**Background**

A carmaker needs an overhead console for the headliner between the sun visors. Driver and front passenger use it by touch, often at night. It joins the lamp keys, reading and cabin lamps, service and emergency calls, hands-free sound, roof control and a glasses bin in one unit. Yearly volume is 150,000.

**Goals**

- Five lighting keys: left and right reading lamp, front and rear cabin light, automatic lighting off with a tell-tale. Each face is at least 15 x 20 mm, for gloves.
- At least 30 lx on a page 700 mm below each reading lamp, aimed at its own seat.
- A service call key and an emergency call key. An emergency call must take two separate pushes, and a hand leaning there with 30 N must not place one.
- Six commands for the car's opening roof, each under 6 N, told from the keys by touch.
- Two microphones and a call speaker, out of sight.
- A glasses pocket at least 150 mm long and 25 mm deep. It releases under 10 N, opens at least 60°, and takes at least 0.4 s.

**Constraints**

- At most 275 mm wide, 230 mm long, 90 mm deep and 0.6 kg.
- Supply 9 to 16 V, at most 5 W at 12 V; the harness ends in a latching 2 x 6-way plug of 3 mm pitch.
- Roof space reaches 85 °C.
- The roof frame is 1 mm steel sheet with four lips, each 16 mm wide. The rear pair's edges are 208 mm apart, the front pair's 194 mm; the pairs lie 99 mm apart along the car. The lips' upper sides lie 20 mm (rear) and 18 mm (front) above the headliner's visible face, whose foam yields 1 mm.
- Fitted from the cabin without tools. It must hold against a 100 N downward pull.
- No damage from 50 N on a key or 20 N on the roof control.

**Design reasoning**

**What the brief asks of the structure**

The console hangs face down, so everything must stay up without help from gravity. The cases that size it are a 100 N pull on the roof fixings, a 50 N thumb on a key, 20 N on the roof control, a 30 N hand leaning on the emergency call, and lamp heat under an 85 °C roof. At 150,000 a year, moulds and stamping tools suit nearly every piece.

**Design decisions**

1. **The bin goes ahead of the controls.** Beside the keys, a 150 mm pocket fills more than half of the 275 mm width and pushes all the keys off the centre line, toward one seat. Turned along the car, it takes most of one flank and opens to one seat only. So the order from the seats forward is keys, lamp ring with the call and roof controls, then bin. Grilles fill both flanks.

2. **A carrier sits between face and board.** The bezel is open over the keys and the lamp ring, just where the board needs its screws. A black PC-ABS carrier therefore holds the key guides, board, switch and sound ducts. Bezel and island each locate in one round and one slotted socket. The bezel's screws lie up to 172 mm apart; a 0.3 % difference in shrinkage moves them 0.52 mm, and the slots give 0.6 mm each way.

3. **The keys press silicone domes.** A bought switch under each stem would block most of the light from behind. A translucent dome lets an LED shine down the hollow stem, returns the key and covers the contacts. Contact comes at 0.5 mm and the stop at 1.5 mm, which leaves travel for a key pressed at one corner. The lighting keys are painted PC at 27 mm pitch, with seams of 0.4 to 0.6 mm.

4. **Six LEDs share one bright trough.** A single 5 W bulb would take all the power allowed. Each LED feeds a clear PC optic through a light pipe 14.8 mm long. The reading lenses sit 1.8 mm outboard of their LEDs. On a 4 mm radius that turns the central ray about 19° toward the seat: asin(1.585 x 1.8/4) − asin(1.8/4).

5. **The emergency key lies under a push-push cover.** A key that is only sunk can still be reached by a groping finger. A snap cover has to be pulled, and a 0.4 mm seam gives no grip. Here a push frees a wire from a heart-shaped cam, and a torsion spring swings the cover 88°. Two walls beside the red key stop the pushed cover with about 1 mm still free below the key.

6. **One knob slides and tilts.** Six more keys would feel like the lighting keys. The knob slides 3 mm each way, with two steps per direction, and tilts up or down: six commands. Two sprung plungers in V-seats centre it. The seats steepen from 30° to 45°, which marks the second step. The springs give 0.32 N/mm and are compressed 3.5 mm at rest, so the slide needs about 1.5 N at 0.9 mm and 3 N on the steep part, before friction. Feet on the lever meet notches only near mid-slide, so a fully slid knob cannot tilt to its switches.

7. **The bin hinges at its front edge.** Hinged at the rear, its mouth would face the windscreen. Two springs of 0.9 mm wire give 58 N mm each when shut and 15 N mm when open. Two 20 N mm rotary dampers slow the swing, and their 9 mm heads are also the hinge pins. The pocket has its own push-push latch.

8. **Four spring clips hold the unit.** Screws from below would show and need a tool. Each clip is 0.5 mm stainless strip with a 6 mm wide tang, whose square end stands on the frame. The legs are 207 mm and 193 mm apart over their outer faces, so they pass the lips with 0.5 mm a side. The tang ends spread 3.2 mm further and catch 2.7 mm. They stand about 19.6 and 17.8 mm above the bezel's rim, so the headliner foam is squeezed 0.2 to 0.4 mm. At 100 N, pulled centrally, each tang takes 25 N; 25 x 3.2 / 0.25 mm³ = 320 MPa at its root, low for hard spring strip. Pulled at the middle of the bin, ahead of the clips, the front tangs take about 70 N each: 900 MPa, which needs full-hard strip.

**Making the pieces**

- **Bezel, island and bin:** injection-moulded PC-ABS, with show walls of 2 to 2.2 mm and draft from the parting. Side cores form the hinge bores of island and bin, and the bin's cam. Grille slots are at least 1.25 mm wide, so that their blades stay stout.
- **Carrier, rear cover and bin housing:** black PC-ABS with cored screw bosses.
- **Keys, guard and knob:** moulded PC, painted with stems, tabs and bearings masked. The emergency key is moulded in red and left unpainted.
- **Lamp cover and optics:** clear PC from polished tools. The thick prisms are cored, and ridges on the optics' backs start an ultrasonic weld.
- **Reflector and bright strip:** PC-ABS and ABS, bright-plated, so their shapes are open and rounded. The reflector stays unplated where the optics are welded on.
- **Roof switch:** acetal slider, glass-filled nylon lever and nylon plungers, so that unlike plastics rub.
- **Mats and microphone boots:** pressed silicone and EPDM.
- **Clips, detent leaf and wiper:** stamped strip. Latches and torsion springs are formed from stainless wire.
- **Board:** FR4. The wiper's tracks are plated with hard gold, because the usual thin gold may wear under it. Their life is to be tested.
- **Bought:** screws, lever pin, tactile switches, dampers, speaker, microphones and contact pills.

**Building it face down**

1. Bond the grille cloths into the bezel.
2. Lay in the lamp cover, then the reflector with its welded optics.
3. Drop in the lighting keys, the island with its pinned guard, the service key and the red key.
4. Lower the carrier, with foam gaskets and guard latch fitted, and drive six screws.
5. Add roof switch, mats, microphones, speaker, board and rear cover. Snap the knob on from below.
6. Lay the bin in its saddles and screw its housing down.
7. Screw on the roof clips. The car's plug enters through a window in the rear cover.

**Verdict on each target**

- **Size and mass:** met; 250 x 208 x 78 mm and 0.54 kg, under 275 x 230 x 90 mm and 0.6 kg.
- **Key faces:** met; about 18.6 x 25 mm on the smallest, for 15 x 20 mm asked. The tell-tale shows through a slit in its key.
- **Power:** not shown; 4 W at 12 V, of 5 W allowed, is a budget until the LED circuit, not in the model yet, is added up.
- **Reading light:** to be tested; the estimate is 45 lx, and 34 lx when dimmed at 16 V.
- **Two pushes for an emergency call:** met; the first opens the guard by 88°, the second works the key.
- **30 N on the guard:** to be tested; the cover should need about 50 N to bow onto the key.
- **Roof control:** six commands met, on a knob that feels unlike the keys. Forces to be tested; friction should bring the slide to about 2.5 and 5 N. Tilting needs about 5 x 8.5/15 = 2.8 N plus the detent.
- **Sound:** met; two microphones and the speaker lie behind cloth and slots.
- **Pocket:** met; 174 mm long and 30 mm deep, against 150 and 25 mm.
- **Bin opening:** met; 78°, at least 60° needed.
- **Bin release and time:** to be tested. The springs alone ask 2 x 58/35 = 3.3 N at the strip; the estimated swing is 0.5 to 0.7 s, but the springs' mean 73 N mm exceeds the dampers' rated 40 N mm. Unless their torque at speed holds it to 0.4 s, stronger dampers are needed.
- **Roof frame and tool-free fitting:** the clips fit the frame at nominal sizes and need no tool. The front pair squeezes the foam by only 0.2 mm, so the tolerances must be summed and the tangs' length set to suit; a firm seat over all of them is to be tested. Removal needs a blade.
- **100 N pull:** to be tested; only the tang is worked out; legs, screws and bosses must follow.
- **50 N on a key:** to be tested; a lighting key's tab sees 50 x 0.8 / 2.67 = 15 MPa.
- **20 N on the roof control:** to be tested. Pushed up, the knob puts about 20 x 15/8.5 = 35 N on a small switch, and the board bows. If the switch's maker does not allow that, the lever needs an earlier stop.
- **Supply and 85 °C:** to be tested. At constant current the 4 W would grow to 4 x 16/12 = 5.3 W at 16 V, and the rise would heat the lamps' drivers. The controller is therefore to dim the lamps from 14 V upward, to 75 % at 16 V, which brings the draw back to about 4 W. Light at 9 V and LED temperature at 85 °C must still be calculated.
- **Plug:** the window suits a latching 2 x 6-way header of 3 mm pitch, not drawn yet.

One danger remains. Head impact on the knob and the open guard has not been worked out, and the guard misses what a head needs: open, it stands about 10 mm below the face around it, against a fixed stop. Before release, a hinge or stop must be worked out that lets the open guard give way under a head from any side without leaving a sharp edge, and both parts must pass a head-impact test. The model does not yet have a guard that gives way like this.

design.py (build123d, millimetres) builds the pieces and their assembly, and ends with product, the parts list, where each made piece names the folder of its shop programs. Its other words: bodies: what moves as one, the first standing still; joins: how the copies of a body hold; joints: a tree, each at 0 in the pose drawn; after: joints that move first; holds_by: the pair that keeps a setting, or hand, or load; flexible: thin and springy; stops: copies that meet at the end of a range; followers: pushed along until they touch; springs: their two ends; cables: drawn only; order: each copy with the way it comes from, and how far; show: about six seconds of the product at work; stands: false if it is held, hung or bolted down; mounted: what a wall, door or bench holds; bends: pressed aside as the other moves; part_of: the larger machine; yearly: how many are made in a year; spec: the ratings, loads, sizes and flows of such a product. Part 1 of 2:

FILE: design.py
"""Overhead console of a car. It hangs face down, with the windscreen toward +y."""
from functools import cache
from itertools import pairwise
from math import atan2, cos, degrees, hypot, pi, radians, sin, tan

from build123d import *


# Mouldings
WALL, THIN, SKIRT, CAP = 2.2, 1.6, 1.3, 2  # show shells, inner walls, key sides, key faces
DRAFT, FINE = 1, 0.6  # degrees: usual, and on guides and deep ribs
GAP, PLAY, SEAT = 0.4, 0.25, 0.05  # seams; guides, a side; between faces that lie on each other
BOSS, PILOT, CLEAR = 6.2, 2.3, 3.3  # for screws of 2.9
SMALL_BOSS, SMALL_PILOT, SMALL_CLEAR, PEG = 4.8, 1.7, 2.4, 2  # for screws of 2.2, and locating pegs
FLOAT = 0.6  # each way, in the slots that take up unequal shrinkage

# The face: convex along the car, swept up at the front, crowned at the sides, dished in the middle
FACE_R, SWEEP_Y, SWEEP_R, CROWN_R, RIM_R, RIM_H = 400, 72, 50, 300, 3.5, 5.5
DISH_HALF, DISH_WIDEST, DISH_R, DISH_BLEND, DISH_DEPTH = 70.5, -20, 450, 8.5, 4.5
DISH_START, DISH_DEEPEST, DISH_END = -50, 85, 120

# Outlines: rear y and its bow, front y and its bow, half widths (rear, middle, front), corner radii (rear, front)
BEZEL = (-73.8, 4.7, 135.5, 0.5, 126.6, 121.3, 108.7, 24, 8)
KEYS = (-60.6, 0, -41.4, 0, 66, 67.5, 66, 5, 5)
RING = (-37.2, 0.7, 71.5, 2.3, 66.3, 66.3, 61, 11, 13)
ISLAND = (-22.4, 0.6, 64.8, 0.6, 34.3, 34, 32.8, 7, 8)
WELL = (16.3, 0.1, 63, 0.2, 15.5, 15.3, 14.3, 3.5, 2.5)
DOOR = (74.2, -3.7, 129, 0, 106.6, 101.8, 100.3, 2, 3)  # its front edge leaves a mouth for sunglasses
CARRIER = (-67, 0, 70.2, 0, 116.5, 114.5, 108.5, 14, 12)

# Grilles: twelve columns, every second one staggered by half a slot
GRILLE_X, GRILLE_PITCH, GRILLE_CLOSE, GRILLE_SKEW, BRIDGE, DOT = 82.9, 3.17, 420, 0.45, 1.5, 1.25
ROWS = (-64, -44, -28.5, -14.5, -2.5, 8, 17, 25, 32, 38, 43.5, 48.5, 52.5, 55.5, 58.5, 61.5, 64.3, 67, 69.7)
SLOT_WIDTHS = (1.35, 1.35, 1.6, 1.8, 1.8, 1.8, 1.8, 1.8, 1.6, 1.35, 1.3, 1.25)
SLOT_DROPS = (0, 0, 0, 0.1, 0.4, 0.8, 1.3, 2, 2.9, 4.4, 7.7, 11.3)  # the columns start later round the corner
CLOTH_T, CLOTH_MARGIN = 0.5, 2.2

# Levels behind the face, and the screws between them
COLLAR_Z, REFLECTOR_Z, FLOOR_Z, DECK_Z, DOME_Z, CLAMP_Z, BOARD_Z, COVER_Z = 9, 18.5, 21, 23, 27.6, 32, 33, 40.4
BOARD_T, BOARD_HALF, BOARD_REAR, BOARD_FRONT = 1.6, 66, -62, 56
HEADER, HEADER_WINDOW = (37, 13), (17, 24.5)  # keyed, latching header Micro-Fit 3.0, 2 x 6 ways, with room for the plug's latch


def paired(*spots):
    return [(side * x, y) for x, y in spots for side in (-1, 1)]


BEZEL_SCREWS, ISLAND_SCREWS = paired((74.5, -60), (72.5, 30)), paired((25.5, 50.5))
BOARD_SCREWS, BOARD_PROPS, CLIP_SCREWS = paired((40, -35.5), (25, 31)), paired((59, 49)), paired((110, -41.6), (103, 57))
HOOD_REAR_SCREWS, HOOD_SIDE_SCREWS = paired((80, 62.5)), paired((107.2, 91))

# Keys
KEY_PITCH, SLIT_L, SLIT_W, LIGHT_Y = 27, 6.5, 1.1, -44.6
SERVICE_SEAM, SOS_SEAM = -5.1, 14.3
STROKE, TAB, TAB_HALF, STEM_L, STEM_W, STEM_WALL, STEM_PLAY = 1.5, 1, 8, 11, 6.6, 1.1, 0.15
KEY_DOMES = [(k * KEY_PITCH, -52) for k in range(-2, 3)]
SERVICE_DOME, SOS_DOME = CALL_DOMES = [(0, -13.8), (0, 1.7)]
KEY_MAT, CALL_MAT = (-65, 65, -59.5, -41), (-9.4, 9.4, -21.2, 8.8)
KEY_MAT_PEGS, CALL_MAT_PEGS = paired((1.5 * KEY_PITCH, -48)), paired((5, -6))
MAT_T, DOME_D, DOME_TOP, DOME_WEB, PILL_D, PILL_T = 1.2, 10, 7, 0.6, 3.5, 0.5
DOME_PRELOAD, PILL_GAP, VENT_W, VENT_DEPTH = 0.4, 0.9, 1.2, 0.4  # the pill lands well before the key's stop
PILL_Z = BOARD_Z - PILL_GAP - PILL_T
INDICATOR, DOME_LED = (-KEY_PITCH, LIGHT_Y), 3.4  # beside each pill an LED shines through the translucent dome and down the stem

# Lamps
OPTICS = paired((51.3, -21), (50.3, 6.5), (48.5, 34))
OPTIC_W, OPTIC_L, OPTIC_H, WING_W, LENS_D = 11.5, 19.5, 6.5, 22, 7
READING_LENS = (8, 1.8, 1.5)  # diameter, outward offset and drop: it turns the beam about 20 degrees to its own seat
PIPE_D, PIPE_TIP, PIPE_Z, OPTIC_PEG_Y, LAMP_FLANGE, LAMP_BACK = 4.2, 3.2, 31.7, 17.5, 1.2, 3.7
WELD_X, WELD_Y, WELD_H = 4.3, (3, 18), 0.4  # two ridges of 90 degrees start each optic's ultrasonic weld, and melt into the reflector
TROUGH_Z, TROUGH_SLOPE, BRIDGE_Z, DIMPLES = REFLECTOR_Z - THIN, 6, 8, paired((20, -30.5))

# Island and emergency cover
SCOOP_Y, SCOOP_R, SCOOP_Z, HOLLOW_Y, HOLLOW_R, HOLLOW_DEPTH = 31, 52, 18.5, 39, 150, 2.2
TRAY_Z, TRAY_TOP, SOS_KEY_HALF, SOS_KEY_W, SOS_KEY_Z = 11.5, 13, 13, 11.8, 5.2
SOS_PIVOT, SOS_OPEN, SOS_OVER, SOS_PIN, SOS_PIN_L = (8.7, 5.7), 88, 6.5, 1.5, 68  # a push past shut frees it
LUG_X, EAR_X, SOS_PROPS = (24.8, 27.8), (28.1, 32), paired((16.2, -2))
SOS_STOP_T, SOS_STOP_Y = 1.4, (-3.6, 6.5)  # a wall on each side of the key stops the pushed cover, so that it can't bow onto the key
SOS_ARM, SOS_CAM_X, SOS_PLINTH_Z = (19, 20.5, -4, 2.5), 22, 3.8  # the plate that carries its heart cam
SOS_ARM_TOP, SOS_LEAD, SOS_LEAD_ANGLE = TRAY_Z - 0.8, 1.2, 30  # a bevel on the plate's end leads the latch's pin in

# Roof switch: all its running faces, seats and wiper tracks are greased
KNOB_HALF, KNOB_REAR, KNOB_FRONT, KNOB_Z, KNOB_SLOPE, KNOB_TOP, KNOB_SLIT_Z = 14, 32.5, 43.8, 5.1, 7, 13, 9.2
KNOB_CHEEK, CHEEK_Z = (7, 12.3, 29.5, KNOB_REAR + SKIRT), 16.6
SLIDE, TILT, LEVER_PIVOT, LEVER_PIN, LEVER_HALF, LEVER_T = 3, 5.9, (23, 13.5), 2, 5.1, 2.6  # the hub lies above the fingertip
ROCKER, ROCKER_END, ROCKER_TIP, ARM_Z = 8.5, 10, 1.8, 16.2
GATE_Y, GATE_W, GATE_X, GATE_GAP, GATE_DEPTH, GATE_SWING = 9, 1.6, 10.4, 0.2, 1.6, 1.1  # two feet find their notches only in mid-slide, so it slides or tilts, never both
FOOT_X, FOOT_RAMP, FOOT_RISE = GATE_X - 2 * PLAY, 1.2, 0.4  # the feet leave room for the side play of lever and slider, and ride out of the notches on a ramp
SLIDER_HALF, SLIDER_REAR, SLIDER_FRONT, LEG_X, LEG_HALF, KNOB_LED = 17, 12.5, 50, 8.3, 2.9, (-7.3, 38.5)
PLUNGER_Y, PLUNGER_Z, PLUNGER_D, PLUNGER_L, SEAT_X, SEAT_ANGLE = 46, 26.5, 4, 9, 20, 30
KNEE_Y, KNEE = 2.8, 0.6  # a steeper step in the seats is the pressure point before the full run
COIL_X, COIL_D, COIL_WIRE, COIL_TURNS, COIL_FREE = 1, 3.8, 0.35, 10, 13.2
PLUNGER_X = SEAT_X - PLUNGER_D / 2 / cos(radians(SEAT_ANGLE)) + PLUNGER_D / 2 - PLUNGER_L
WIPER, WIPER_T, WIPER_R, WIPER_PEG, FINGER_W, FINGER_PITCH = (12, 38, 30), 0.2, 1, 4.5, 1.8, 3.6
WIPER_BACK, WIPER_LEGS = 3, ((10, 13.5), (11.7, -43.5), (1.2, 0))  # straights and the bends after them
DETENT, DETENT_T, DETENT_R, DETENT_W, DETENT_LEGS = (-12, 40.5, 29.8), 0.2, 1.2, 6.4, ((16.7, -50), (2.8, 100), (1, 0))  # the leaf that centres the tilt
DETENT_V = ((2, 25.7), (3, 27), (3, 28.55), (1.3, 28.1), (0, 26.8))  # half its notch on the lever, which lifts it 0.5 at rest
SWITCH_H, SWITCH_TRAVEL = 5, 0.7  # long-travel tactile switch 6 x 6
SWITCHES = [(0, LEVER_PIVOT[0] + side * ROCKER) for side in (-1, 1)]
BARB_Y, BARB_Z, BARB = 38, 15.6, 0.5  # the knob's snaps

# Glasses bin
FACET = ((68, 69, 11.1), (92, 41.5, 12))  # y, half width and height of the flat that carries the strip
STRIP_HALF, STRIP_Y, STRIP_W, STRIP_Z, STRIP_BACK, STRIP_PEGS = 27.7, 81, 4, 9.9, 12.3, paired((20, 81))
STRIP_PEG_Z = STRIP_BACK + 1  # the pegs end short of the door's back, which leaves room for the gate's vestige
BIN_PIVOT, BIN_OPEN, BIN_OVER, DOOR_GAP, DOOR_R, DOOR_REBATE = (116, 51), 78, 2.2, 0.7, 1, 1.3  # a push past shut frees it
DAMPER_D, DAMPER_HEAD, ROTOR_D, ROTOR_FLAT = 8, 9, 4, 2.6  # the heads are the hinge pins, and the rotors carry torque only
CHEEK, BIN_LUG, SADDLE, FORK, SADDLE_HALF = (87, 89.2), (97.8, 100), (101.5, 103.3), (104.8, 107.2), 7
BIN_REAR, BIN_LIP_Z, BIN_TOP, BIN_HORN, BIN_CAM_R, BULKHEAD = 76.6, 43.5, 57.2, (128, 59), 45.8, (67.2, 69.4)
HOOD_Z, HOOD_TOP, HOOD_WALL, HOOD_REAR, HOOD_FRONT = 44, 72.5, 1.8, 66.5, 132
SADDLE_Z = BIN_PIVOT[1] + DAMPER_HEAD / 2 + PLAY

# Opening springs: axis, wire, coil radius, turns, then length and heading of the fixed and the moving arm
BIN_SPRING, BIN_SPRING_X, BIN_WOUND = (BIN_PIVOT, 0.9, 4.9, 6, (25.6, 143), (18, 224)), (-90.2, 96.8), 105  # wound up by that angle when shut
SOS_SPRING, SOS_SPRING_X, SOS_WOUND = (SOS_PIVOT, 0.45, 1.45, 12, (7.5, 92), (6.5, 187.5)), 24, 120
TORSION_GAP = 0.1  # between turns

# Push-push latches. The pin of a hanging spring wire climbs the heart's long flank, springs against the stop and settles in
# the notch; at the next push it springs off the other way. Points are (aside, deeper) from the notch, in wire diameters.
HEART = ((-1.15, 0.6), (-0.2, -0.55), (1.45, -0.3), (2.1, 0.6), (2.4, 0.6), (2.4, -0.7), (-1.2, -4.5), (-5, -8))
HEART_STOP = ((0.7, 0.8), (0.7, 3.4), (-1.8, 3.4), (0.3, 0.8))  # its flat tip lifts the pin well inside the heart's horns
LATCH_SET, LATCH_R = 3, 1.5  # free, the pin hangs so many diameters to the exit side of the notch; its bends' radius
LATCH_RUN, LATCH_EYE = 7, 190
BIN_LATCH, BIN_LATCH_AT = (0.8, 5.8, 37.9), Pos(0, 69.9, 35) * Rot(0, 0, -90)  # wire, pin and leg, and the leg's foot
SOS_LATCH, SOS_LATCH_AT = (0.6, 2.1, 23.8), Pos(22.8, -2, SOS_PIVOT[1])

# Sound and roof clips
SPEAKER, SPEAKER_D, MICS, MIC_D, MIC_H, BOOT_D, PORT_D = (-95, 8), 28, paired((97, -25)), 9.7, 4.5, 13, 5
SPEAKER_PADS, MIC_PADS = (-62.5, 0), paired((62.5, -25))
SPEAKER_PORT, MIC_PORT, FOAM_T, FOAM_SQUEEZE = 24.3, 5.3, 3, 0.8  # foam rings seal the ducts to the grille cloths
CLIP_T, CLIP_R, CLIP_W, CLIP_BACK, CLIP_PEG = 0.5, 2, 15, 5, 5
CLIP_LEGS = ((9.5, 90), (23.5, -25), (4, 0))  # straights and the bends after them
TANG_W, TANG_ROOT, TANG_LEGS, TANG_SLOT = 6, 23.5, ((1, -12.5), (14.5, 0)), 1  # its end stands square on a roof frame of 1 mm sheet
CLIP_LEG_X = CLIP_LEGS[0][0] - CLIP_BACK + CLIP_R


def base_z(y, up=0):
    sweep = max(y - SWEEP_Y, 0)
    return y * y / (2 * FACE_R) + sweep * sweep / (2 * SWEEP_R) + up * hypot(1, y / FACE_R + sweep / SWEEP_R)


def dish_half(y):
    return DISH_HALF - (y - DISH_WIDEST) ** 2 / (2 * DISH_R)


def dish_depth(y):
    end = DISH_START if y < DISH_DEEPEST else DISH_END
    return DISH_DEPTH * sin(pi / 2 * max((y - end) / (DISH_DEEPEST - end), 0)) ** 2


def face_z(x, y, up=0):
    """Height of the face, or of the layer `up` behind it."""
    out = abs(x) - dish_half(y)
    return base_z(y, up) + (dish_depth(y) if out < 0 else max(out - DISH_BLEND, 0) ** 2 / (2 * CROWN_R))


@cache
def skin(up=0, dished=True):
    """All that lies more than `up` behind the face."""
    sections, edge, top = [], 136, 100
    for y in range(-80, 141, 10):
        a, z = dish_half(y), base_z(y, up)
        b, floor = a + DISH_BLEND, z + dished * dish_depth(y)
        side = [Edge.make_bezier((a, y, floor), ((a + b) / 2, y, floor), ((a + b) / 2, y, z), (b, y, z)),
                Edge.make_bezier((b, y, z), ((b + edge) / 2, y, z), (edge, y, face_z(edge, y, up))),
                Edge.make_line((edge, y, face_z(edge, y, up)), (edge, y, z + top))]
        sections.append(Wire([Edge.make_line((-a, y, floor), (a, y, floor)), *side, Edge.make_line((edge, y, z + top), (-edge, y, z + top)),
                              *(e.mirror(Plane.YZ) for e in side[::-1])]))
    return Solid.make_loft(sections)


def plan(outline, grow=0, crop=None):
    """An outline of four arcs with round corners, or what lies of it in the rectangle `crop`."""
    rear, rear_bow, front, front_bow, *halves, rear_r, front_r = outline
    rear, front, (a, m, b) = rear - grow, front + grow, (h + grow for h in halves)
    y0, y1 = rear + rear_bow, front - front_bow
    with BuildSketch() as sketch:
        with BuildLine():
            for half, y, apex in ((a, y0, rear), (b, y1, front)):
                Line((-half, y), (half, y)) if y == apex else ThreePointArc((-half, y), (0, apex), (half, y))
            for side in (-1, 1):
                ThreePointArc((side * a, y0), (side * m, (y0 + y1) / 2), (side * b, y1))
        make_face()
        fillet(sketch.vertices().sort_by(Axis.Y)[:2], rear_r + grow)
        fillet(sketch.vertices().sort_by(Axis.Y)[-2:], front_r + grow)
        if crop:
            add(rect(*crop, grow=grow), mode=Mode.INTERSECT)
    return sketch.face()


def poly(points, r=0):
    with BuildSketch() as sketch:
        with BuildLine():
            Polyline(*points, close=True)
        make_face()
        if r:
            fillet(sketch.vertices(), r)
    return sketch.face()


def rect(x0, x1, y0, y1, r=0, grow=0):
    x0, x1, y0, y1 = x0 - grow, x1 + grow, y0 - grow, y1 + grow
    return poly([(x0, y0), (x1, y0), (x1, y1), (x0, y1)], r)


def around(spot, length, width, r=0, grow=0):
    return rect(spot[0] - length / 2, spot[0] + length / 2, spot[1] - width / 2, spot[1] + width / 2, r, grow)


def disc(spot, d):
    return Pos(spot[0], spot[1]) * Face(Wire.make_circle(d / 2))


def taper(face, z0, z1, draft=DRAFT):
    """The outline, extruded from z0 to z1; it narrows by the draft."""
    solid = Solid.extrude(face, (0, 0, abs(z1 - z0)))
    if draft:
        solid = solid.draft([f for f in solid.faces() if abs(f.normal_at().Z) < 0.1], Plane.XY, draft)
    return Pos(0, 0, z0) * (solid if z1 > z0 else solid.mirror(Plane.XY))


def posts(spots, d, z0, z1, draft=FINE):
    return [taper(disc(spot, d), z0, z1, draft) for spot in spots]


def floating(spots, d, z0, z1, draft=FINE):
    """Round at the first spot, which locates; at the others a slot that points to it."""
    with BuildSketch() as sketch:
        add(disc(spots[0], d))
        for x, y in spots[1:]:
            with Locations((x, y)):
                SlotCenterToCenter(2 * FLOAT, d, degrees(atan2(y - spots[0][1], x - spots[0][0])))
    return [taper(face, z0, z1, draft) for face in sketch.faces()]


def pilots(spots, d, mouth, floor):
    """Cored holes for thread-forming screws."""
    return posts(spots, d + 0.1, mouth, floor, 0.55)


def across(face, x0, x1, draft=0):
    """A side view (y, z), extruded from x0 to x1."""
    return Plane.YZ * taper(face, x0, x1, draft)


def lug(x0, x1, y0, y1, z0, z1, r):
    """A plate along the car, rounded at its far end."""
    plate = taper(rect(x0, x1, y0, y1), z0, z1, FINE)
    return plate.fillet(r, plate.edges().filter_by(Axis.X).group_by(Axis.Z)[-1 if z1 > z0 else 0])


def both(*shapes):
    return [*shapes, *(shape.mirror(Plane.YZ) for shape in shapes)]


def turned(point, pivot, angle):
    dy, dz, a = point[0] - pivot[0], point[1] - pivot[1], radians(angle)
    return pivot[0] + dy * cos(a) - dz * sin(a), pivot[1] + dy * sin(a) + dz * cos(a)


def faced(solid, edge_r, up=0):
    """The solid, cut off at the console's face, with that edge rounded."""
    solid = (solid & skin(up)).solid()
    sides = [f for f in solid.faces() if abs(f.normal_at().Z) < 0.1]
    return solid.fillet(edge_r, {e for f in sides for e in f.edges() if (e @ 0.5).Z < face_z((e @ 0.5).X, (e @ 0.5).Y, up) + 0.5})


def stem(spot, z0, z1, grow=0):
    """A key's stem, or the room for it."""
    return taper(around(spot, STEM_L, STEM_W, grow=grow + (DOME_Z - z0) * tan(radians(FINE))), z0, z1, FINE)


def stem_bore(spot, z):
    return taper(around(spot, STEM_L, STEM_W, grow=-STEM_WALL), DOME_Z + 1, z, FINE)


def strip_path(back, legs, t, r):
    """Middle line of a bent strip that starts at x = -back and lies on z = 0."""
    with BuildLine() as path:
        at, heading = Vector(-back, t / 2), 0
        for length, angle in legs:
            way = Vector(1, 0).rotate(Axis.Z, heading)
            at = Line(at, at + way * length) @ 1
            if angle:
                centre = at + way.rotate(Axis.Z, 90 if angle > 0 else -90) * (r + t / 2)
                at = ThreePointArc(*(centre + (at - centre).rotate(Axis.Z, angle * k / 2) for k in range(3))) @ 1
            heading += angle
    return Plane.XZ * path.wire()


def bent_strip(back, legs, t, r, width):
    section = Plane.YZ.offset(-back) * rect(-width / 2, width / 2, 0, t)
    return Solid.sweep(section, strip_path(back, legs, t, r))


def torsion_path(spring):
    pivot, wire, r, whole, (fixed, start), (moving, end) = spring
    turns, pitch = whole + (start + 180 - end) / 360, wire + TORSION_GAP
    coil = Plane((0, *pivot), (0, cos(radians(start - 90)), sin(radians(start - 90))), (-1, 0, 0)) * Edge.make_helix(pitch, turns * pitch, r)
    first, last = coil @ 0 + Vector(0, fixed).rotate(Axis.X, start), coil @ 1 + Vector(0, moving).rotate(Axis.X, end)
    return Wire([Edge.make_line(first, coil @ 0), coil, Edge.make_line(coil @ 1, last)])


def spring_tip(spring, x, end):
    return torsion_path(spring) @ end + Vector(x, 0)


def latch_screw(latch):
    """The middle of a latch wire's eye, under the screw's head."""
    d, _, leg = latch
    return Vector(-(SMALL_CLEAR + d) / 2, LATCH_RUN, leg + d / 2)


def latch_path(latch):
    """Pin, leg, a short run and an eye."""
    d, pin, leg = latch
    end, middle = Vector(0, LATCH_RUN, leg), latch_screw(latch) - Vector(0, 0, d / 2)
    with BuildLine() as path:
        FilletPolyline((-pin, 0, 0), (0, 0, 0), (0, 0, leg), end, radius=LATCH_R * d)
        ThreePointArc(*(middle + (end - middle).rotate(Axis.Z, LATCH_EYE * k / 2) for k in range(3)))
    return path.wire()


def latch_seat(latch, depth):
    """The boss and the grooved block that hold a latch wire; then its groove, its pilot hole and the window it hangs through."""
    (d, pin, _), screw = latch, latch_screw(latch)
    seat = screw.Z - d
    adds = [taper(disc(tuple(screw), SMALL_BOSS + 0.3), seat - depth, seat, 0.5), taper(rect(-1.6, 1.6, 2.6, LATCH_RUN - 2), seat - depth, screw.Z, 0.5)]
    cuts = [taper(rect(-d / 2, d / 2, 0, LATCH_RUN, grow=SEAT), seat, screw.Z, 0), *pilots([tuple(screw)], SMALL_PILOT, seat, seat - 6.5),
            taper(rect(-pin, d / 2, -1.5, 2, grow=GAP), seat - depth - 2, seat, 0)]
    return adds, cuts


def wire_part(path, d):
    with BuildPart() as wire:
        with BuildSketch(Plane(path @ 0, z_dir=path % 0)):
            Circle(d / 2)
        sweep(path=path)
    return wire.part


def grille_spot(column, row_y):
    """Where a row crosses a column. The columns close in toward the windscreen."""
    share = (row_y - ROWS[0]) / (ROWS[-1] - ROWS[0])
    y = row_y + SLOT_DROPS[min(max(round(column), 0), 11)] * (1 - share) - GRILLE_SKEW * column * share
    return Vector((GRILLE_X + column * GRILLE_PITCH) * (1 - ((y - ROWS[0]) / GRILLE_CLOSE) ** 2), y)

def grille_slots():
    """Place on the face, length and width of each slot."""
    staggered = (ROWS[0], *((a + b) / 2 for a, b in pairwise(ROWS)))
    for column, width in enumerate(SLOT_WIDTHS):
        for a, b in pairwise(staggered if column % 2 else ROWS):
            start, end = grille_spot(column, a), grille_spot(column, b)
            (x, y, _), length, heading = (start + end) / 2, (end - start).length - BRIDGE, degrees(atan2(end.X - start.X, end.Y - start.Y))
            for side in (-1, 1):
                yield Pos(side * x, y, face_z(x, y)) * Rot(0, 0, 90 - side * heading), *((length, width) if length > width + 0.3 else (DOT, DOT))

def slot(length, width):
    with BuildSketch() as sketch:
        SlotOverall(length, width) if length > width else Circle(width / 2)
    return taper(sketch.face(), -WALL, 2 * WALL, 0)


def bezel_outline(grow=0):
    return taper(plan(BEZEL, grow + 0.15), 79 - grow, -1 + grow / 10)


def make_bezel(grilles=True):
    (y, z), journal = BIN_PIVOT, DAMPER_HEAD / 2
    with BuildPart() as bezel:
        add(faced(bezel_outline(), RIM_R))
        add(bezel_outline(-WALL) & skin(WALL), mode=Mode.SUBTRACT)
        add(skin(RIM_H), mode=Mode.SUBTRACT)
        with BuildPart():  # key collar, screw bosses, the bin's saddles and the rotors' forks
            add(taper(plan(KEYS, THIN + GAP / 2), 1, COLLAR_Z))
            add(posts(BEZEL_SCREWS, BOSS + 0.3, 1, FLOOR_Z) + posts(HOOD_SIDE_SCREWS, BOSS + 0.3, 15, HOOD_Z))
            add(both(*(taper(rect(*xs, y - SADDLE_HALF, y + SADDLE_HALF), 33, SADDLE_Z, FINE) for xs in (SADDLE, FORK))))
            add(skin(WALL / 2), mode=Mode.INTERSECT)
        for spots, top in ((BEZEL_SCREWS, FLOOR_Z), (HOOD_SIDE_SCREWS, HOOD_Z)):
            add([pilots([spot], PILOT, top, face_z(*spot, WALL) + 0.5)[0] for spot in spots], mode=Mode.SUBTRACT)
        add(across(rect(y - journal - 0.1, y + journal + 0.1, z - journal - SEAT, z + 12, journal), -SADDLE[1] - 0.1, SADDLE[1] + 0.1), mode=Mode.SUBTRACT)
        add(across(rect(y - ROTOR_FLAT / 2, y + ROTOR_FLAT / 2, z - ROTOR_D / 2, z + 6, grow=SEAT), -FORK[1] - 0.1, FORK[1] + 0.1), mode=Mode.SUBTRACT)
        opening = plan(DOOR, DOOR_GAP / 2)
        add([taper(plan(KEYS, GAP / 2), COLLAR_Z + 1, 0, FINE), taper(plan(RING), 0, 20, 0), taper(opening, 0, 70, 0)], mode=Mode.SUBTRACT)
        add(taper(Pos(0, -DOOR_REBATE) * opening, 0, 16, 0) & skin(WALL - DOOR_REBATE), mode=Mode.SUBTRACT)  # the pushed door passes behind this lip
        if grilles:
            add([place * slot(*size) for place, *size in grille_slots()], mode=Mode.SUBTRACT, clean=False)
    return bezel.part


def cloth_outline():
    over = CLOTH_MARGIN / GRILLE_PITCH
    inner, outer = ([grille_spot(column, y) for y in (ROWS[0] - 1.5, 5, ROWS[-1] - 0.2)] for column in (-over, 11 + over))
    with BuildSketch() as sketch:
        with BuildLine():
            corner = Vector(outer[0].X, inner[0].Y)
            ThreePointArc(*inner)
            ThreePointArc(corner, *outer[1:])
            Line(inner[0], corner)
            Line(inner[2], outer[2])
        make_face()
        fillet(sketch.vertices().sort_by(Axis.X)[-1], 18)
    return sketch.face()


def make_right_cloth():
    with BuildPart() as cloth:
        add(taper(cloth_outline(), 0, 20, 0))
        add(skin(WALL + SEAT / 2), mode=Mode.INTERSECT)
        add(skin(WALL + SEAT / 2 + CLOTH_T), mode=Mode.SUBTRACT)
    return cloth.part


def make_left_cloth():
    return make_right_cloth().mirror(Plane.YZ)


def key_body(outline, crop, top, dome, edge_r=0.4):
    """A hollow cap with a tubular stem."""
    with BuildPart() as key:
        add(faced(taper(plan(outline, -GAP / 2, crop), top, -1, FINE), edge_r))
        add(taper(plan(outline, -GAP / 2 - SKIRT, crop), top + 1, -2, FINE) & skin(CAP), mode=Mode.SUBTRACT)
        add(stem(dome, 0, DOME_Z) & skin(CAP / 2))
        add(stem_bore(dome, face_z(*dome, CAP) + 0.3), mode=Mode.SUBTRACT)
    return key.part


@cache
def make_light_key(place=0):
    x, y = KEY_DOMES[place + 2]
    with BuildPart() as key:
        add(key_body(KEYS, (x - KEY_PITCH / 2, x + KEY_PITCH / 2 + 5 * (place == 2), -70, -30), COLLAR_Z + TAB, (x, y)))
        for y0, y1 in ((KEYS[0] - THIN, KEYS[0] + 1), (KEYS[2] - 1, KEYS[2] + THIN)):  # tabs behind the bezel
            add(taper(rect(x - TAB_HALF, x + TAB_HALF, y0, y1), COLLAR_Z, COLLAR_Z + TAB, 0))
    return key.part


def make_right_key():
    return make_light_key(2)


def make_left_key():
    return make_right_key().mirror(Plane.YZ)


def make_indicator_key():
    with BuildPart() as key:
        add(make_light_key())
        with BuildSketch():
            with Locations((0, LIGHT_Y)):
                SlotOverall(SLIT_L, SLIT_W)
        extrude(amount=COLLAR_Z, mode=Mode.SUBTRACT)
    return key.part


def make_service_key():
    x, y = SERVICE_DOME
    with BuildPart() as key:
        add(key_body(ISLAND, (-40, 40, -30, SERVICE_SEAM), REFLECTOR_Z + TAB, SERVICE_DOME, 0.6))
        add(both(taper(rect(ISLAND[4] - 1, ISLAND[4] + 3, y - 1, y + 6), REFLECTOR_Z, REFLECTOR_Z + TAB, 0)))  # tabs behind the reflector
    return key.part


def make_sos_key():
    top = TRAY_TOP + TAB
    with BuildPart() as key:
        add(taper(around(SOS_DOME, 2 * SOS_KEY_HALF, SOS_KEY_W, 2), top, SOS_KEY_Z, FINE))
        fillet(key.edges().group_by(Axis.Z)[0], 0.8)
        add(taper(around(SOS_DOME, 2 * SOS_KEY_HALF + 3, 6), TRAY_TOP, top, 0))
        add(taper(around(SOS_DOME, 2 * SOS_KEY_HALF, SOS_KEY_W, 0.8, -1.2), top, SOS_KEY_Z + CAP, FINE), mode=Mode.SUBTRACT)
        add(stem(SOS_DOME, SOS_KEY_Z + 1, DOME_Z))
        add(stem_bore(SOS_DOME, SOS_KEY_Z + CAP), mode=Mode.SUBTRACT)
    return key.part


def make_lamp_cover():
    with BuildPart() as cover:
        add(faced(taper(plan(RING, -GAP / 2), 20, -1, 0), 0.4))
        add(taper(plan(RING, LAMP_FLANGE), -1, 21, 0) & skin(WALL + SEAT))  # flange behind the bezel
        add(skin(LAMP_BACK), mode=Mode.SUBTRACT)
        add(taper(plan(RING, -2.6), -1, 20, 0) & skin(CAP), mode=Mode.SUBTRACT)
        add(taper(plan(ISLAND, GAP + THIN + 0.1), -1, 20, 0), mode=Mode.SUBTRACT)
    return cover.part


def island_wall(grow):
    return taper(plan(ISLAND, GAP + grow), REFLECTOR_Z + 1, -1, FINE)


def trough_wall(grow, top):
    return taper(plan(RING, grow), 2, top, TROUGH_SLOPE)


def bridge(up):
    """The shallow bar of the reflector between the key row and the island."""
    return taper(rect(-38.5, 38.5, -55, -16.5, grow=-1.15 * min(up, THIN)), REFLECTOR_Z + 1, BRIDGE_Z + up, 30)


def make_reflector():
    with BuildPart() as reflector:
        add(taper(plan(RING, LAMP_FLANGE - 0.2), 2, REFLECTOR_Z, 0) - skin(LAMP_BACK + SKIRT))  # flange on the lamp cover
        add(trough_wall(-0.2, REFLECTOR_Z))
        add(skin(LAMP_BACK + SEAT), mode=Mode.INTERSECT)
        add(trough_wall(-0.2 - THIN, TROUGH_Z) - bridge(0), mode=Mode.SUBTRACT)
        add(faced(island_wall(THIN), 0.6, 0.2) - taper(rect(-50, 50, -40, 80), REFLECTOR_Z, 30, 0))  # the bright rim round the island
        add([island_wall(0), bridge(2.6)], mode=Mode.SUBTRACT)
        with BuildSketch() as arch:  # an arch over each optic
            with BuildLine() as line:
                ThreePointArc((-10, -1.5), (0, -5.6), (10, -1.5))
            SlotArc(line.edge(), 1.7)
        arch = taper(reflector.pending_faces.pop(), TROUGH_Z + 0.5, TROUGH_Z - 5, 2)
        add([Pos(*spot) * arch for spot in OPTICS])
        with BuildPart(mode=Mode.PRIVATE) as dimple:
            with BuildSketch():
                Ellipse(8.5, 3.2)
                split(bisect_by=Plane.XZ)
            revolve(axis=Axis.X)
        add([Pos(*spot, BRIDGE_Z - 2) * dimple.part for spot in DIMPLES], mode=Mode.SUBTRACT)
        add(posts(OPTICS, PIPE_D + 0.2, TROUGH_Z - 0.1, FLOOR_Z, 0) + posts([(x, y + OPTIC_PEG_Y) for x, y in OPTICS], PEG + 0.1, TROUGH_Z - 0.1, FLOOR_Z, 0), mode=Mode.SUBTRACT)
    return reflector.part


def make_optic(lens=(LENS_D, 0, 0.2)):
    d, offset, drop = lens
    with BuildPart() as optic:
        add(taper(rect(-OPTIC_W / 2, OPTIC_W / 2, 6, OPTIC_L, 1), 0, -OPTIC_H, 2))  # prism
        chamfer(optic.edges().group_by(Axis.Z)[0], 0.7)
        add(taper(rect(-2.8, 2.8, 8.8, OPTIC_L - 3.5), -OPTIC_H, -2, 4), mode=Mode.SUBTRACT)
        add(taper(rect(-WING_W / 2, WING_W / 2, 1.5, 8, 1.5), 0, -3.5, 10))  # wings
        add(taper(rect(-5, max(5, offset + d / 2 + 0.4), -4.4, 7, d / 2), 0, -drop - 1.3, 2))
        with Locations((offset, 0, -drop)):  # lens
            Sphere(d / 2, arc_size2=0, align=(Align.CENTER, Align.CENTER, Align.MAX))
        Cone(PIPE_D / 2, PIPE_TIP / 2, PIPE_Z - TROUGH_Z, align=(Align.CENTER, Align.CENTER, Align.MIN))  # light pipe
        add(taper(disc((0, OPTIC_PEG_Y), PEG), 0, THIN, 0))
        add(both(Plane.XZ * taper(poly([(WELD_X - WELD_H, 0), (WELD_X + WELD_H, 0), (WELD_X, WELD_H)]), -WELD_Y[0], -WELD_Y[1], 0)))  # energy directors
    return optic.part


def make_right_reading_optic():
    return make_optic(READING_LENS)


def make_left_reading_optic():
    return make_right_reading_optic().mirror(Plane.YZ)


def well(grow=0):
    return taper(plan(WELL, grow), -grow, 25 + grow) & across(disc((SCOOP_Y, SCOOP_Z - SCOOP_R), 2 * (SCOOP_R + grow)), -20, 20)


def island_room():
    """The inside of the island's deck."""
    return taper(plan(ISLAND, -GAP / 2 - THIN, (-40, 40, SOS_SEAM + 0.1, 70)), TRAY_TOP + 1, -2, FINE) & skin(CAP)


def island_pins():
    return both(across(disc(SOS_PIVOT, SOS_PIN + SEAT), EAR_X[0] - 0.1, 40))


def make_island():
    (y, z), arm = SOS_PIVOT, spring_tip(SOS_SPRING, SOS_SPRING_X, 0)
    hollow = Pos(0, HOLLOW_Y, face_z(0, HOLLOW_Y) + HOLLOW_DEPTH) * Rot(8, 0, 0) * Pos(0, 0, -HOLLOW_R) * Rot(90, 0, 0) * Rot(0, 0, -90) * Solid.make_sphere(HOLLOW_R)
    stop = turned((SOS_SEAM - GAP, face_z(0, SOS_SEAM, THIN)), SOS_PIVOT, SOS_OPEN)[0]
    pushed, beside = turned((SOS_STOP_Y[0], face_z(0, SOS_STOP_Y[0], THIN)), SOS_PIVOT, -SOS_OVER)[1], SOS_KEY_HALF + PLAY
    with BuildPart() as island:
        add(faced(taper(plan(ISLAND, -GAP / 2, (-40, 40, SOS_SEAM + 0.1, 70)), TRAY_TOP, -1, FINE), 0.5))
        add(island_room() - Pos(0, 0, CAP) * hollow, mode=Mode.SUBTRACT)
        add(taper(plan(ISLAND, -GAP, (-40, 40, SERVICE_SEAM, SOS_SEAM + 1.2)), TRAY_Z, TRAY_TOP, 0))  # tray behind the cover
        with BuildPart():
            add([well(1.4), *posts(ISLAND_SCREWS, BOSS + 0.3, 3, FLOOR_Z)])
            add(skin(CAP / 2), mode=Mode.INTERSECT)
        add(posts(SOS_PROPS, 2.6, TRAY_TOP, FLOOR_Z) + both(taper(rect(beside, beside + SOS_STOP_T, *SOS_STOP_Y), TRAY_Z, pushed, FINE)))  # props, and the pushed cover's stops
        ear = poly([(y - 3, TRAY_Z), (y - 1.9, z - 0.8), (y - 0.8, z - 1.9), (y + 0.8, z - 1.9), (y + 1.8, z - 0.8), (stop, TRAY_Z - 0.7), (stop, TRAY_Z)])
        add(both(across(ear, *EAR_X) & taper(rect(*EAR_X, 0, 20), TRAY_Z, 0, FINE)))
        add([hollow, well(), *island_pins()], mode=Mode.SUBTRACT)
        add(taper(rect(-LEG_X - 0.7, LEG_X + 0.7, LEVER_PIVOT[0] - SLIDE - LEG_HALF - PLAY, KNOB_FRONT + SLIDE - 0.5), 12, FLOOR_Z, 0), mode=Mode.SUBTRACT)
        windows = [rect(-SOS_KEY_HALF, SOS_KEY_HALF, -10, SOS_DOME[1] + SOS_KEY_W / 2, grow=PLAY), rect(SOS_ARM[0], SOS_CAM_X + 1.5, -10, SOS_ARM[3], grow=GAP),
                   rect(arm.X - 0.7, arm.X + 0.7, y - 1, arm.Y + SOS_SPRING[1] / 2 + SEAT)]  # for the key, the latch and the spring's arm
        add([taper(window, TRAY_Z, TRAY_TOP, 0) for window in windows] + pilots(ISLAND_SCREWS, PILOT, FLOOR_Z, 10), mode=Mode.SUBTRACT)
    return island.part


def sos_bores():
    return both(across(disc(SOS_PIVOT, SOS_PIN + 0.2), LUG_X[0] - 0.1, 40))


def make_sos_cover():
    (y, z), d, pin_y = SOS_PIVOT, SOS_LATCH[0], SOS_LATCH_AT.position.Y
    with BuildPart() as cover:
        add(faced(taper(plan(ISLAND, -GAP / 2, (-40, 40, SERVICE_SEAM, SOS_SEAM)), 10, -1, 0), 0.5))
        add(skin(THIN), mode=Mode.SUBTRACT)
        add(both(lug(*LUG_X, y - 2.6, y + 2.6, face_z(0, y) + 0.8, z + 2.5, 2.3)))  # hinge lugs
        bevel = Plane((SOS_ARM[1], 0, SOS_ARM_TOP - SOS_LEAD), z_dir=Vector(-1, 0).rotate(Axis.Y, -SOS_LEAD_ANGLE))
        add([lug(*SOS_ARM, 2.3, SOS_ARM_TOP, 1.5).split(bevel), taper(rect(SOS_ARM[1] - 0.5, SOS_CAM_X, SOS_ARM[2] + 0.3, SOS_ARM[3] - 0.8), 2.3, SOS_PLINTH_Z, 0)])
        for points in (HEART, HEART_STOP):
            add(across(poly([turned((pin_y - u * d, z), SOS_PIVOT, degrees(v * d / (y - pin_y))) for u, v in points]), SOS_ARM[1] - 0.5, SOS_CAM_X))
        add(across(rect(y + 3, 20, -1, z) - disc(SOS_PIVOT, 2 * (SOS_SEAM - SEAT - y)), -40, 40), mode=Mode.SUBTRACT)  # the front edge swings past the island
        add(sos_bores(), mode=Mode.SUBTRACT)
    return cover.part


def make_cover_pin():
    """It lies captive between the reflector's walls"""
    with BuildPart() as pin:
        Cylinder(SOS_PIN / 2, SOS_PIN_L)
    return pin.part


def make_sos_spring():
    return wire_part(torsion_path(SOS_SPRING), SOS_SPRING[1])


def make_sos_latch():
    return wire_part(latch_path(SOS_LATCH), SOS_LATCH[0])


def switch_case(grow):
    """The slider's room, with a V-seat for each plunger."""
    x, tip, slope = SLIDER_HALF + PLAY + 0.1 + grow, SEAT_X + 0.06 + grow / cos(radians(SEAT_ANGLE)), tan(radians(SEAT_ANGLE))
    knee = tip - KNEE_Y * slope
    flank = [(knee, KNEE_Y), (knee - KNEE, KNEE_Y + KNEE), (x, KNEE_Y + KNEE + (knee - KNEE - x) / slope)]
    seat = [*((u, PLUNGER_Y - v) for u, v in flank[::-1]), (tip, PLUNGER_Y), *((u, PLUNGER_Y + v) for u, v in flank)]
    side = [(x, SLIDER_REAR - SLIDE - 0.1 - grow), *seat, (x, SLIDER_FRONT + SLIDE + 0.1 + grow)]
    return poly(side + [(-x, y) for x, y in side[::-1]])


def gasket_place(spot, bore):
    """A foam ring lies square to the grille, and is drawn into it by its squeeze."""
    (x, y), d = spot, bore + FOAM_T
    left, right, rear, front = (face_z(x + dx, y + dy, WALL + CLOTH_T) for dx, dy in ((-d / 2, 0), (d / 2, 0), (0, -d / 2), (0, d / 2)))
    return Location(Plane((x, y, (left + right + rear + front) / 4 - FOAM_SQUEEZE), (d, 0, right - left), (left - right, rear - front, d)))


def make_gasket(bore):
    with BuildPart() as gasket:
        with BuildSketch():
            Circle(bore / 2 + FOAM_T)
            Circle(bore / 2, mode=Mode.SUBTRACT)
        extrude(amount=FOAM_T)
    return gasket.part


def make_speaker_gasket():
    return make_gasket(SPEAKER_PORT)


def make_microphone_gasket():
    return make_gasket(MIC_PORT)

def make_carrier():
    guides = [*((spot, COLLAR_Z + TAB + STROKE) for spot in KEY_DOMES), (SERVICE_DOME, 6), (SOS_DOME, TRAY_TOP + TAB + STROKE)]
    ducts, lever_y = [(SPEAKER, SPEAKER_PORT), *((spot, MIC_PORT) for spot in MICS)], LEVER_PIVOT[0]
    seat, seat_cuts = latch_seat(SOS_LATCH, SOS_LATCH_AT.position.Z + SOS_LATCH[2] - SOS_LATCH[0] / 2 - DECK_Z)
    with BuildPart() as carrier:
        add(taper(plan(CARRIER), DECK_Z, FLOOR_Z))
        # Toward the face: sound ducts, key guides and stops, ribs, pads on the reflector
        add([taper(disc(spot, bore + 3.1), FLOOR_Z, 4, FINE) - gasket_place(spot, bore) * taper(disc((0, 0), 40), FOAM_T, -5, 0) for spot, bore in ducts])
        add([taper(around(spot, STEM_L, STEM_W, grow=PLAY + THIN), FLOOR_Z, z, FINE) for spot, z in guides])
        add([taper(around((0, y), 2 * KEYS[4], THIN), FLOOR_Z, COLLAR_Z + TAB + STROKE) for y in (KEYS[0] - 0.6, KEYS[2] + 0.6)])
        add(both(taper(rect(78.5, 80.2, -64, HOOD_REAR_SCREWS[0][1] - BOSS / 2), FLOOR_Z, 13), *(taper(rect(70, x, y - 0.8, y + 0.8), FLOOR_Z, 13.5) for x, y in CLIP_SCREWS[1::2])))
        add(posts(OPTICS, 8, FLOOR_Z, REFLECTOR_Z) + posts(CLIP_SCREWS, BOSS, FLOOR_Z, 13))
        add(taper(around((0, lever_y), 2 * GATE_X + 4, 2 * GATE_Y + 8), FLOOR_Z, FLOOR_Z - 0.7, 0))
        # Toward the roof: beams from clip to clip, the bin's bulkhead, walls that clamp the mats, switch case, bosses, pockets
        add([taper(around((0, y), 2 * (x - CLIP_LEG_X - CLIP_T), THIN), DECK_Z, CLAMP_Z, FINE) for x, y in CLIP_SCREWS[1::2]])
        add(taper(rect(-BIN_LUG[1], BIN_LUG[1], *BULKHEAD), DECK_Z, HOOD_Z, FINE))
        add([taper(face, DECK_Z, CLAMP_Z, FINE) for face in (rect(*KEY_MAT), rect(*CALL_MAT), switch_case(1.4), around((0, PLUNGER_Y), 2 * SEAT_X + 9, 1.8))])
        add([taper(face, CLAMP_Z, DECK_Z, FINE) for face in (rect(*CALL_MAT, grow=-1.3), switch_case(0))], mode=Mode.SUBTRACT)
        add(posts(paired((PLUNGER_X + PLUNGER_L - PLUNGER_D / 2, PLUNGER_Y)), 12, CLAMP_Z, PLUNGER_Z + 0.8, 42), mode=Mode.SUBTRACT)  # funnels that lead the plungers in
        add([taper(rect(x - 9.5, x + 9.5, KEY_MAT[2] + 1.3, KEY_MAT[3] - 1.5), CLAMP_Z, DECK_Z, FINE) for x, y in KEY_DOMES], mode=Mode.SUBTRACT)
        add([taper(rect(a[0] + 10.9, b[0] - 10.9, KEY_MAT[2] + 1.3, KEY_MAT[3] - 1.5), CLAMP_Z, DECK_Z, FINE) for a, b in pairwise(KEY_DOMES)], mode=Mode.SUBTRACT)
        add(posts(KEY_MAT_PEGS + CALL_MAT_PEGS, PEG + 0.2, DECK_Z, BOARD_Z - 0.2) + posts(BOARD_PROPS, 3, DECK_Z, BOARD_Z))
        add(posts(BOARD_SCREWS, BOSS + 0.2, DECK_Z, BOARD_Z) + posts(HOOD_REAR_SCREWS, BOSS + 0.4, DECK_Z, HOOD_Z) + [SOS_LATCH_AT * solid for solid in seat])
        add(posts([(x, y + CLIP_PEG) for x, y in CLIP_SCREWS], PEG - 0.1, DECK_Z, DECK_Z + 1.5, 0))
        add(posts(MICS, BOOT_D + 3, DECK_Z, DECK_Z + MIC_H) + posts([SPEAKER], SPEAKER_D + 3.4, DECK_Z, DECK_Z + 2.5))
        add(posts(MICS, BOOT_D - 0.2, DECK_Z + MIC_H, DECK_Z) + posts([SPEAKER], SPEAKER_D + 0.4, DECK_Z + 2.5, DECK_Z), mode=Mode.SUBTRACT)
        add([stem(spot, z - 1, DECK_Z + 0.1, STEM_PLAY) for spot, z in guides], mode=Mode.SUBTRACT)
        add([taper(around(spot, STEM_L, STEM_W, grow=0.85), z, z + 1.5, 30) for spot, z in guides], mode=Mode.SUBTRACT)  # lead-ins for the stems
        add(posts(OPTICS, PIPE_D + 0.8, REFLECTOR_Z, DECK_Z) + [taper(disc(spot, bore), 4, DECK_Z, FINE) for spot, bore in ducts], mode=Mode.SUBTRACT)
        add(posts([INDICATOR], 2.4, FLOOR_Z, DECK_Z, 0) + [SOS_LATCH_AT * solid for solid in seat_cuts], mode=Mode.SUBTRACT)
        for spots in (BEZEL_SCREWS, ISLAND_SCREWS):  # a round socket and a slotted one locate the bezel, and two more the island
            add(floating(spots[:2], BOSS + 3, FLOOR_Z, REFLECTOR_Z + 0.5))
            add(floating(spots[:2], BOSS + 0.15, REFLECTOR_Z + 0.5, FLOOR_Z, 2) + floating(spots, CLEAR, FLOOR_Z, DECK_Z, 0), mode=Mode.SUBTRACT)
        add(pilots(BOARD_SCREWS, PILOT, BOARD_Z, DECK_Z) + pilots(CLIP_SCREWS, PILOT, DECK_Z, 13), mode=Mode.SUBTRACT)
        add(pilots(HOOD_REAR_SCREWS, PILOT, HOOD_Z, HOOD_Z - 9) + posts(HOOD_REAR_SCREWS, CLEAR, FLOOR_Z, HOOD_Z - 10.5), mode=Mode.SUBTRACT)
        add(taper(rect(-LEG_X, LEG_X, lever_y - SLIDE - LEG_HALF, KNOB_FRONT - 1, grow=GAP), FLOOR_Z - 1, DECK_Z, 0), mode=Mode.SUBTRACT)
        notches = [around((0, lever_y + side * (GATE_Y + GATE_SWING / 2)), 2 * GATE_X, GATE_W + GATE_SWING, grow=PLAY) for side in (-1, 1)]
        add([taper(notch, DECK_Z, DECK_Z - GATE_DEPTH) for notch in notches], mode=Mode.SUBTRACT)
    return carrier.part


def slider_bores():
    return [across(disc((PLUNGER_Y, PLUNGER_Z), PLUNGER_D + 0.45), 25, COIL_X, 0.5), across(disc(LEVER_PIVOT, LEVER_PIN + 0.2), LEVER_HALF, 25)]


def make_slider():
    y, z = LEVER_PIVOT
    with BuildPart() as slider:
        add(taper(rect(-SLIDER_HALF, SLIDER_HALF, SLIDER_REAR, SLIDER_FRONT, 1), DECK_Z, DECK_Z + 2))
        add(lug(-SLIDER_HALF, SLIDER_HALF, PLUNGER_Y - 3.4, PLUNGER_Y + 3.4, DECK_Z, PLUNGER_Z + 3.4, 3))  # barrel for the plungers
        add(both(taper(rect(SLIDER_HALF - SKIRT, SLIDER_HALF, SLIDER_REAR + 2, PLUNGER_Y - 2), DECK_Z, DECK_Z + 5)))  # stiffening rims
        add(posts(paired((SLIDER_HALF - 2, SLIDER_REAR + 2), (SLIDER_HALF - 4, PLUNGER_Y)), 2.8, DECK_Z + 1, BOARD_Z - PLAY))  # feet under the board
        for x, screw_y, top in (WIPER, DETENT):
            add(posts([(x, screw_y)], SMALL_BOSS + 0.2, DECK_Z + 1, top) + posts([(x, screw_y - WIPER_PEG)], PEG - 0.1, DECK_Z + 1, top + 1, 0))
            add(taper(rect(x - 0.7, x + 0.7, screw_y - 7, screw_y - 1.5), DECK_Z + 1, top))
            add(pilots([(x, screw_y)], SMALL_PILOT, top, DECK_Z), mode=Mode.SUBTRACT)
        add(both(lug(LEVER_HALF + PLAY, LEG_X, y - LEG_HALF, y + LEG_HALF, DECK_Z, z - 2.7, 2.6)))
        slots = [rect(-LEVER_HALF - PLAY, LEVER_HALF + PLAY, 0, BARB_Y), rect(-LEG_X, LEG_X, y + GATE_Y, PLUNGER_Y - 3.6),  # for the lever, the knob's light and the gate's feet
                 *(around((0, y + side * GATE_Y), 2 * GATE_X, GATE_W + 3 * GATE_SWING, grow=PLAY) for side in (-1, 1))]
        add([taper(face, DECK_Z, DECK_Z + 2, 0) for face in slots] + both(*slider_bores()), mode=Mode.SUBTRACT)
    return slider.part


def knob_z(y, up=0):
    return KNOB_Z + up + (y - KNOB_REAR) * tan(radians(KNOB_SLOPE))


def make_lever():
    (y, z), t, top, front = LEVER_PIVOT, LEVER_T, BOARD_Z - SWITCH_H - PLAY, KNOB_FRONT - SKIRT - 0.15
    with BuildSketch() as side:
        add([disc(LEVER_PIVOT, 5), rect(y - t / 2, y + t / 2, z, top), rect(y, front, ARM_Z - t, ARM_Z)])
        add(poly([(y - ROCKER_END, top), (y - ROCKER_END, top - ROCKER_TIP), (y, top - t - 0.1), (y + ROCKER_END, top - ROCKER_TIP), (y + ROCKER_END, top)]))
        add([rect(a, a + t, knob_z(a + t, THIN), ARM_Z) for a in (BARB_Y - t, front - t)])  # two feet stand in the knob
    inner, outer, sole = GATE_Y - GATE_W / 2, GATE_Y + GATE_W / 2, DECK_Z + GATE_GAP
    foot = ((inner, top - 1), (inner, sole + FOOT_RISE), (inner + FOOT_RAMP, sole), (outer, sole), (outer, top - 1))
    with BuildPart() as lever:
        add(both(across(side.face(), 0, LEVER_HALF, FINE)))
        add(both(*(across(poly([(y + way * u, v) for u, v in foot]), 0, FOOT_X, FINE) for way in (-1, 1))))
        add(across(poly([(y + u, v) for u, v in DETENT_V] + [(y - u, v) for u, v in DETENT_V[-2::-1]]), 0, DETENT[0] - DETENT_W / 2, FINE))
        barb = poly([(LEVER_HALF - 0.1, BARB_Z - 1.8), (LEVER_HALF + BARB + 0.1, BARB_Z - 0.4), (LEVER_HALF + BARB + 0.1, BARB_Z), (LEVER_HALF - 0.1, BARB_Z)])
        add(both(Plane.XZ.offset(-BARB_Y) * taper(barb, -1.8, 1.8, 0)))
        add(across(disc(LEVER_PIVOT, LEVER_PIN), -10, 10), mode=Mode.SUBTRACT)
    return lever.part


def make_detent_leaf():
    with BuildPart() as leaf:
        add(bent_strip(WIPER_BACK, DETENT_LEGS, DETENT_T, DETENT_R, DETENT_W))
        add(posts([(0, 0)], SMALL_CLEAR, 0, DETENT_T, 0) + posts([(WIPER_PEG, 0)], PEG, 0, DETENT_T, 0), mode=Mode.SUBTRACT)
    return leaf.part


def knob_windows():
    return both(across(rect(BARB_Y - 1.9, BARB_Y + 1.9, BARB_Z - 2, BARB_Z + SEAT), LEVER_HALF, 25))


def knob_slit():
    return Plane.XZ.offset(-KNOB_REAR) * taper(around((0, KNOB_SLIT_Z), 8.5, SLIT_W, 0.5), -THIN, 15, 0)


def knob_side(up=0):
    """All that lies more than `up` behind the knob's face, which follows the console's."""
    rear, front = KNOB_REAR - 1, KNOB_FRONT + 1
    return across(poly([(rear, knob_z(rear, up)), (front, knob_z(front, up)), (front, 30), (rear, 30)]), -20, 20)


def make_knob():
    with BuildPart() as knob:
        add(taper(rect(-KNOB_HALF, KNOB_HALF, KNOB_REAR, KNOB_FRONT, 2.6), KNOB_TOP, 0) & knob_side())
        fillet([e for e in knob.edges() if (e @ 0.5).Z < KNOB_TOP - 0.1 and abs((e % 0.5).Z) < 0.9], 1)
        add(taper(rect(-KNOB_HALF, KNOB_HALF, KNOB_REAR, KNOB_FRONT, 1.3, -SKIRT), KNOB_TOP + 1, 0, FINE) & knob_side(THIN), mode=Mode.SUBTRACT)
        cheek = taper(rect(*KNOB_CHEEK), KNOB_TOP, CHEEK_Z)
        add(both(cheek.fillet(1.5, cheek.edges().filter_by(Axis.Y).group_by(Axis.Z)[-1])))
        add([ear & knob_side(THIN / 2) for ear in both(lug(LEVER_HALF + SEAT, LEVER_HALF + 1.4, BARB_Y - 3.1, BARB_Y + 3.1, 5, BARB_Z + 1.6, 1))])  # snap ears
        add([*knob_windows(), knob_slit()], mode=Mode.SUBTRACT)
    return knob.part


def make_plunger():
    with BuildPart() as plunger:
        Cylinder(PLUNGER_D / 2, PLUNGER_L - PLUNGER_D / 2, align=(Align.CENTER, Align.CENTER, Align.MIN))
        with Locations((0, 0, PLUNGER_L - PLUNGER_D / 2)):
            Sphere(PLUNGER_D / 2)
    return plunger.part


def make_plunger_spring():
    with BuildPart() as spring:
        with BuildSketch():
            Circle(COIL_D / 2)
            Circle(COIL_D / 2 - COIL_WIRE, mode=Mode.SUBTRACT)
        extrude(amount=PLUNGER_X - COIL_X)
    return spring.part


def make_wiper():
    with BuildPart() as wiper:
        add(bent_strip(WIPER_BACK, WIPER_LEGS, WIPER_T, WIPER_R, 2 * FINGER_PITCH + FINGER_W))
        with BuildSketch():
            add([around((WIPER_PEG + 12, side * FINGER_PITCH / 2), 20, FINGER_PITCH - FINGER_W, 0.5) for side in (-1, 1)])
            add([disc((0, 0), SMALL_CLEAR), disc((WIPER_PEG, 0), PEG)])
        extrude(amount=6, mode=Mode.SUBTRACT)
    return wiper.part


def dome_room():
    """The hollow under a dome's web."""
    with BuildPart() as room:
        with BuildSketch(Plane.XZ):
            add(poly([(0, BOARD_Z), (DOME_D / 2 - 0.3, BOARD_Z), (DOME_D / 2 - 0.3, BOARD_Z - MAT_T), (DOME_TOP / 2 - 0.3, DOME_Z + 2.4), (PILL_D / 2 + 0.5, DOME_Z + 2.4), (PILL_D / 2 + 0.4, PILL_Z), (0, PILL_Z)]))
        revolve(axis=Axis.Z)
    return room.part
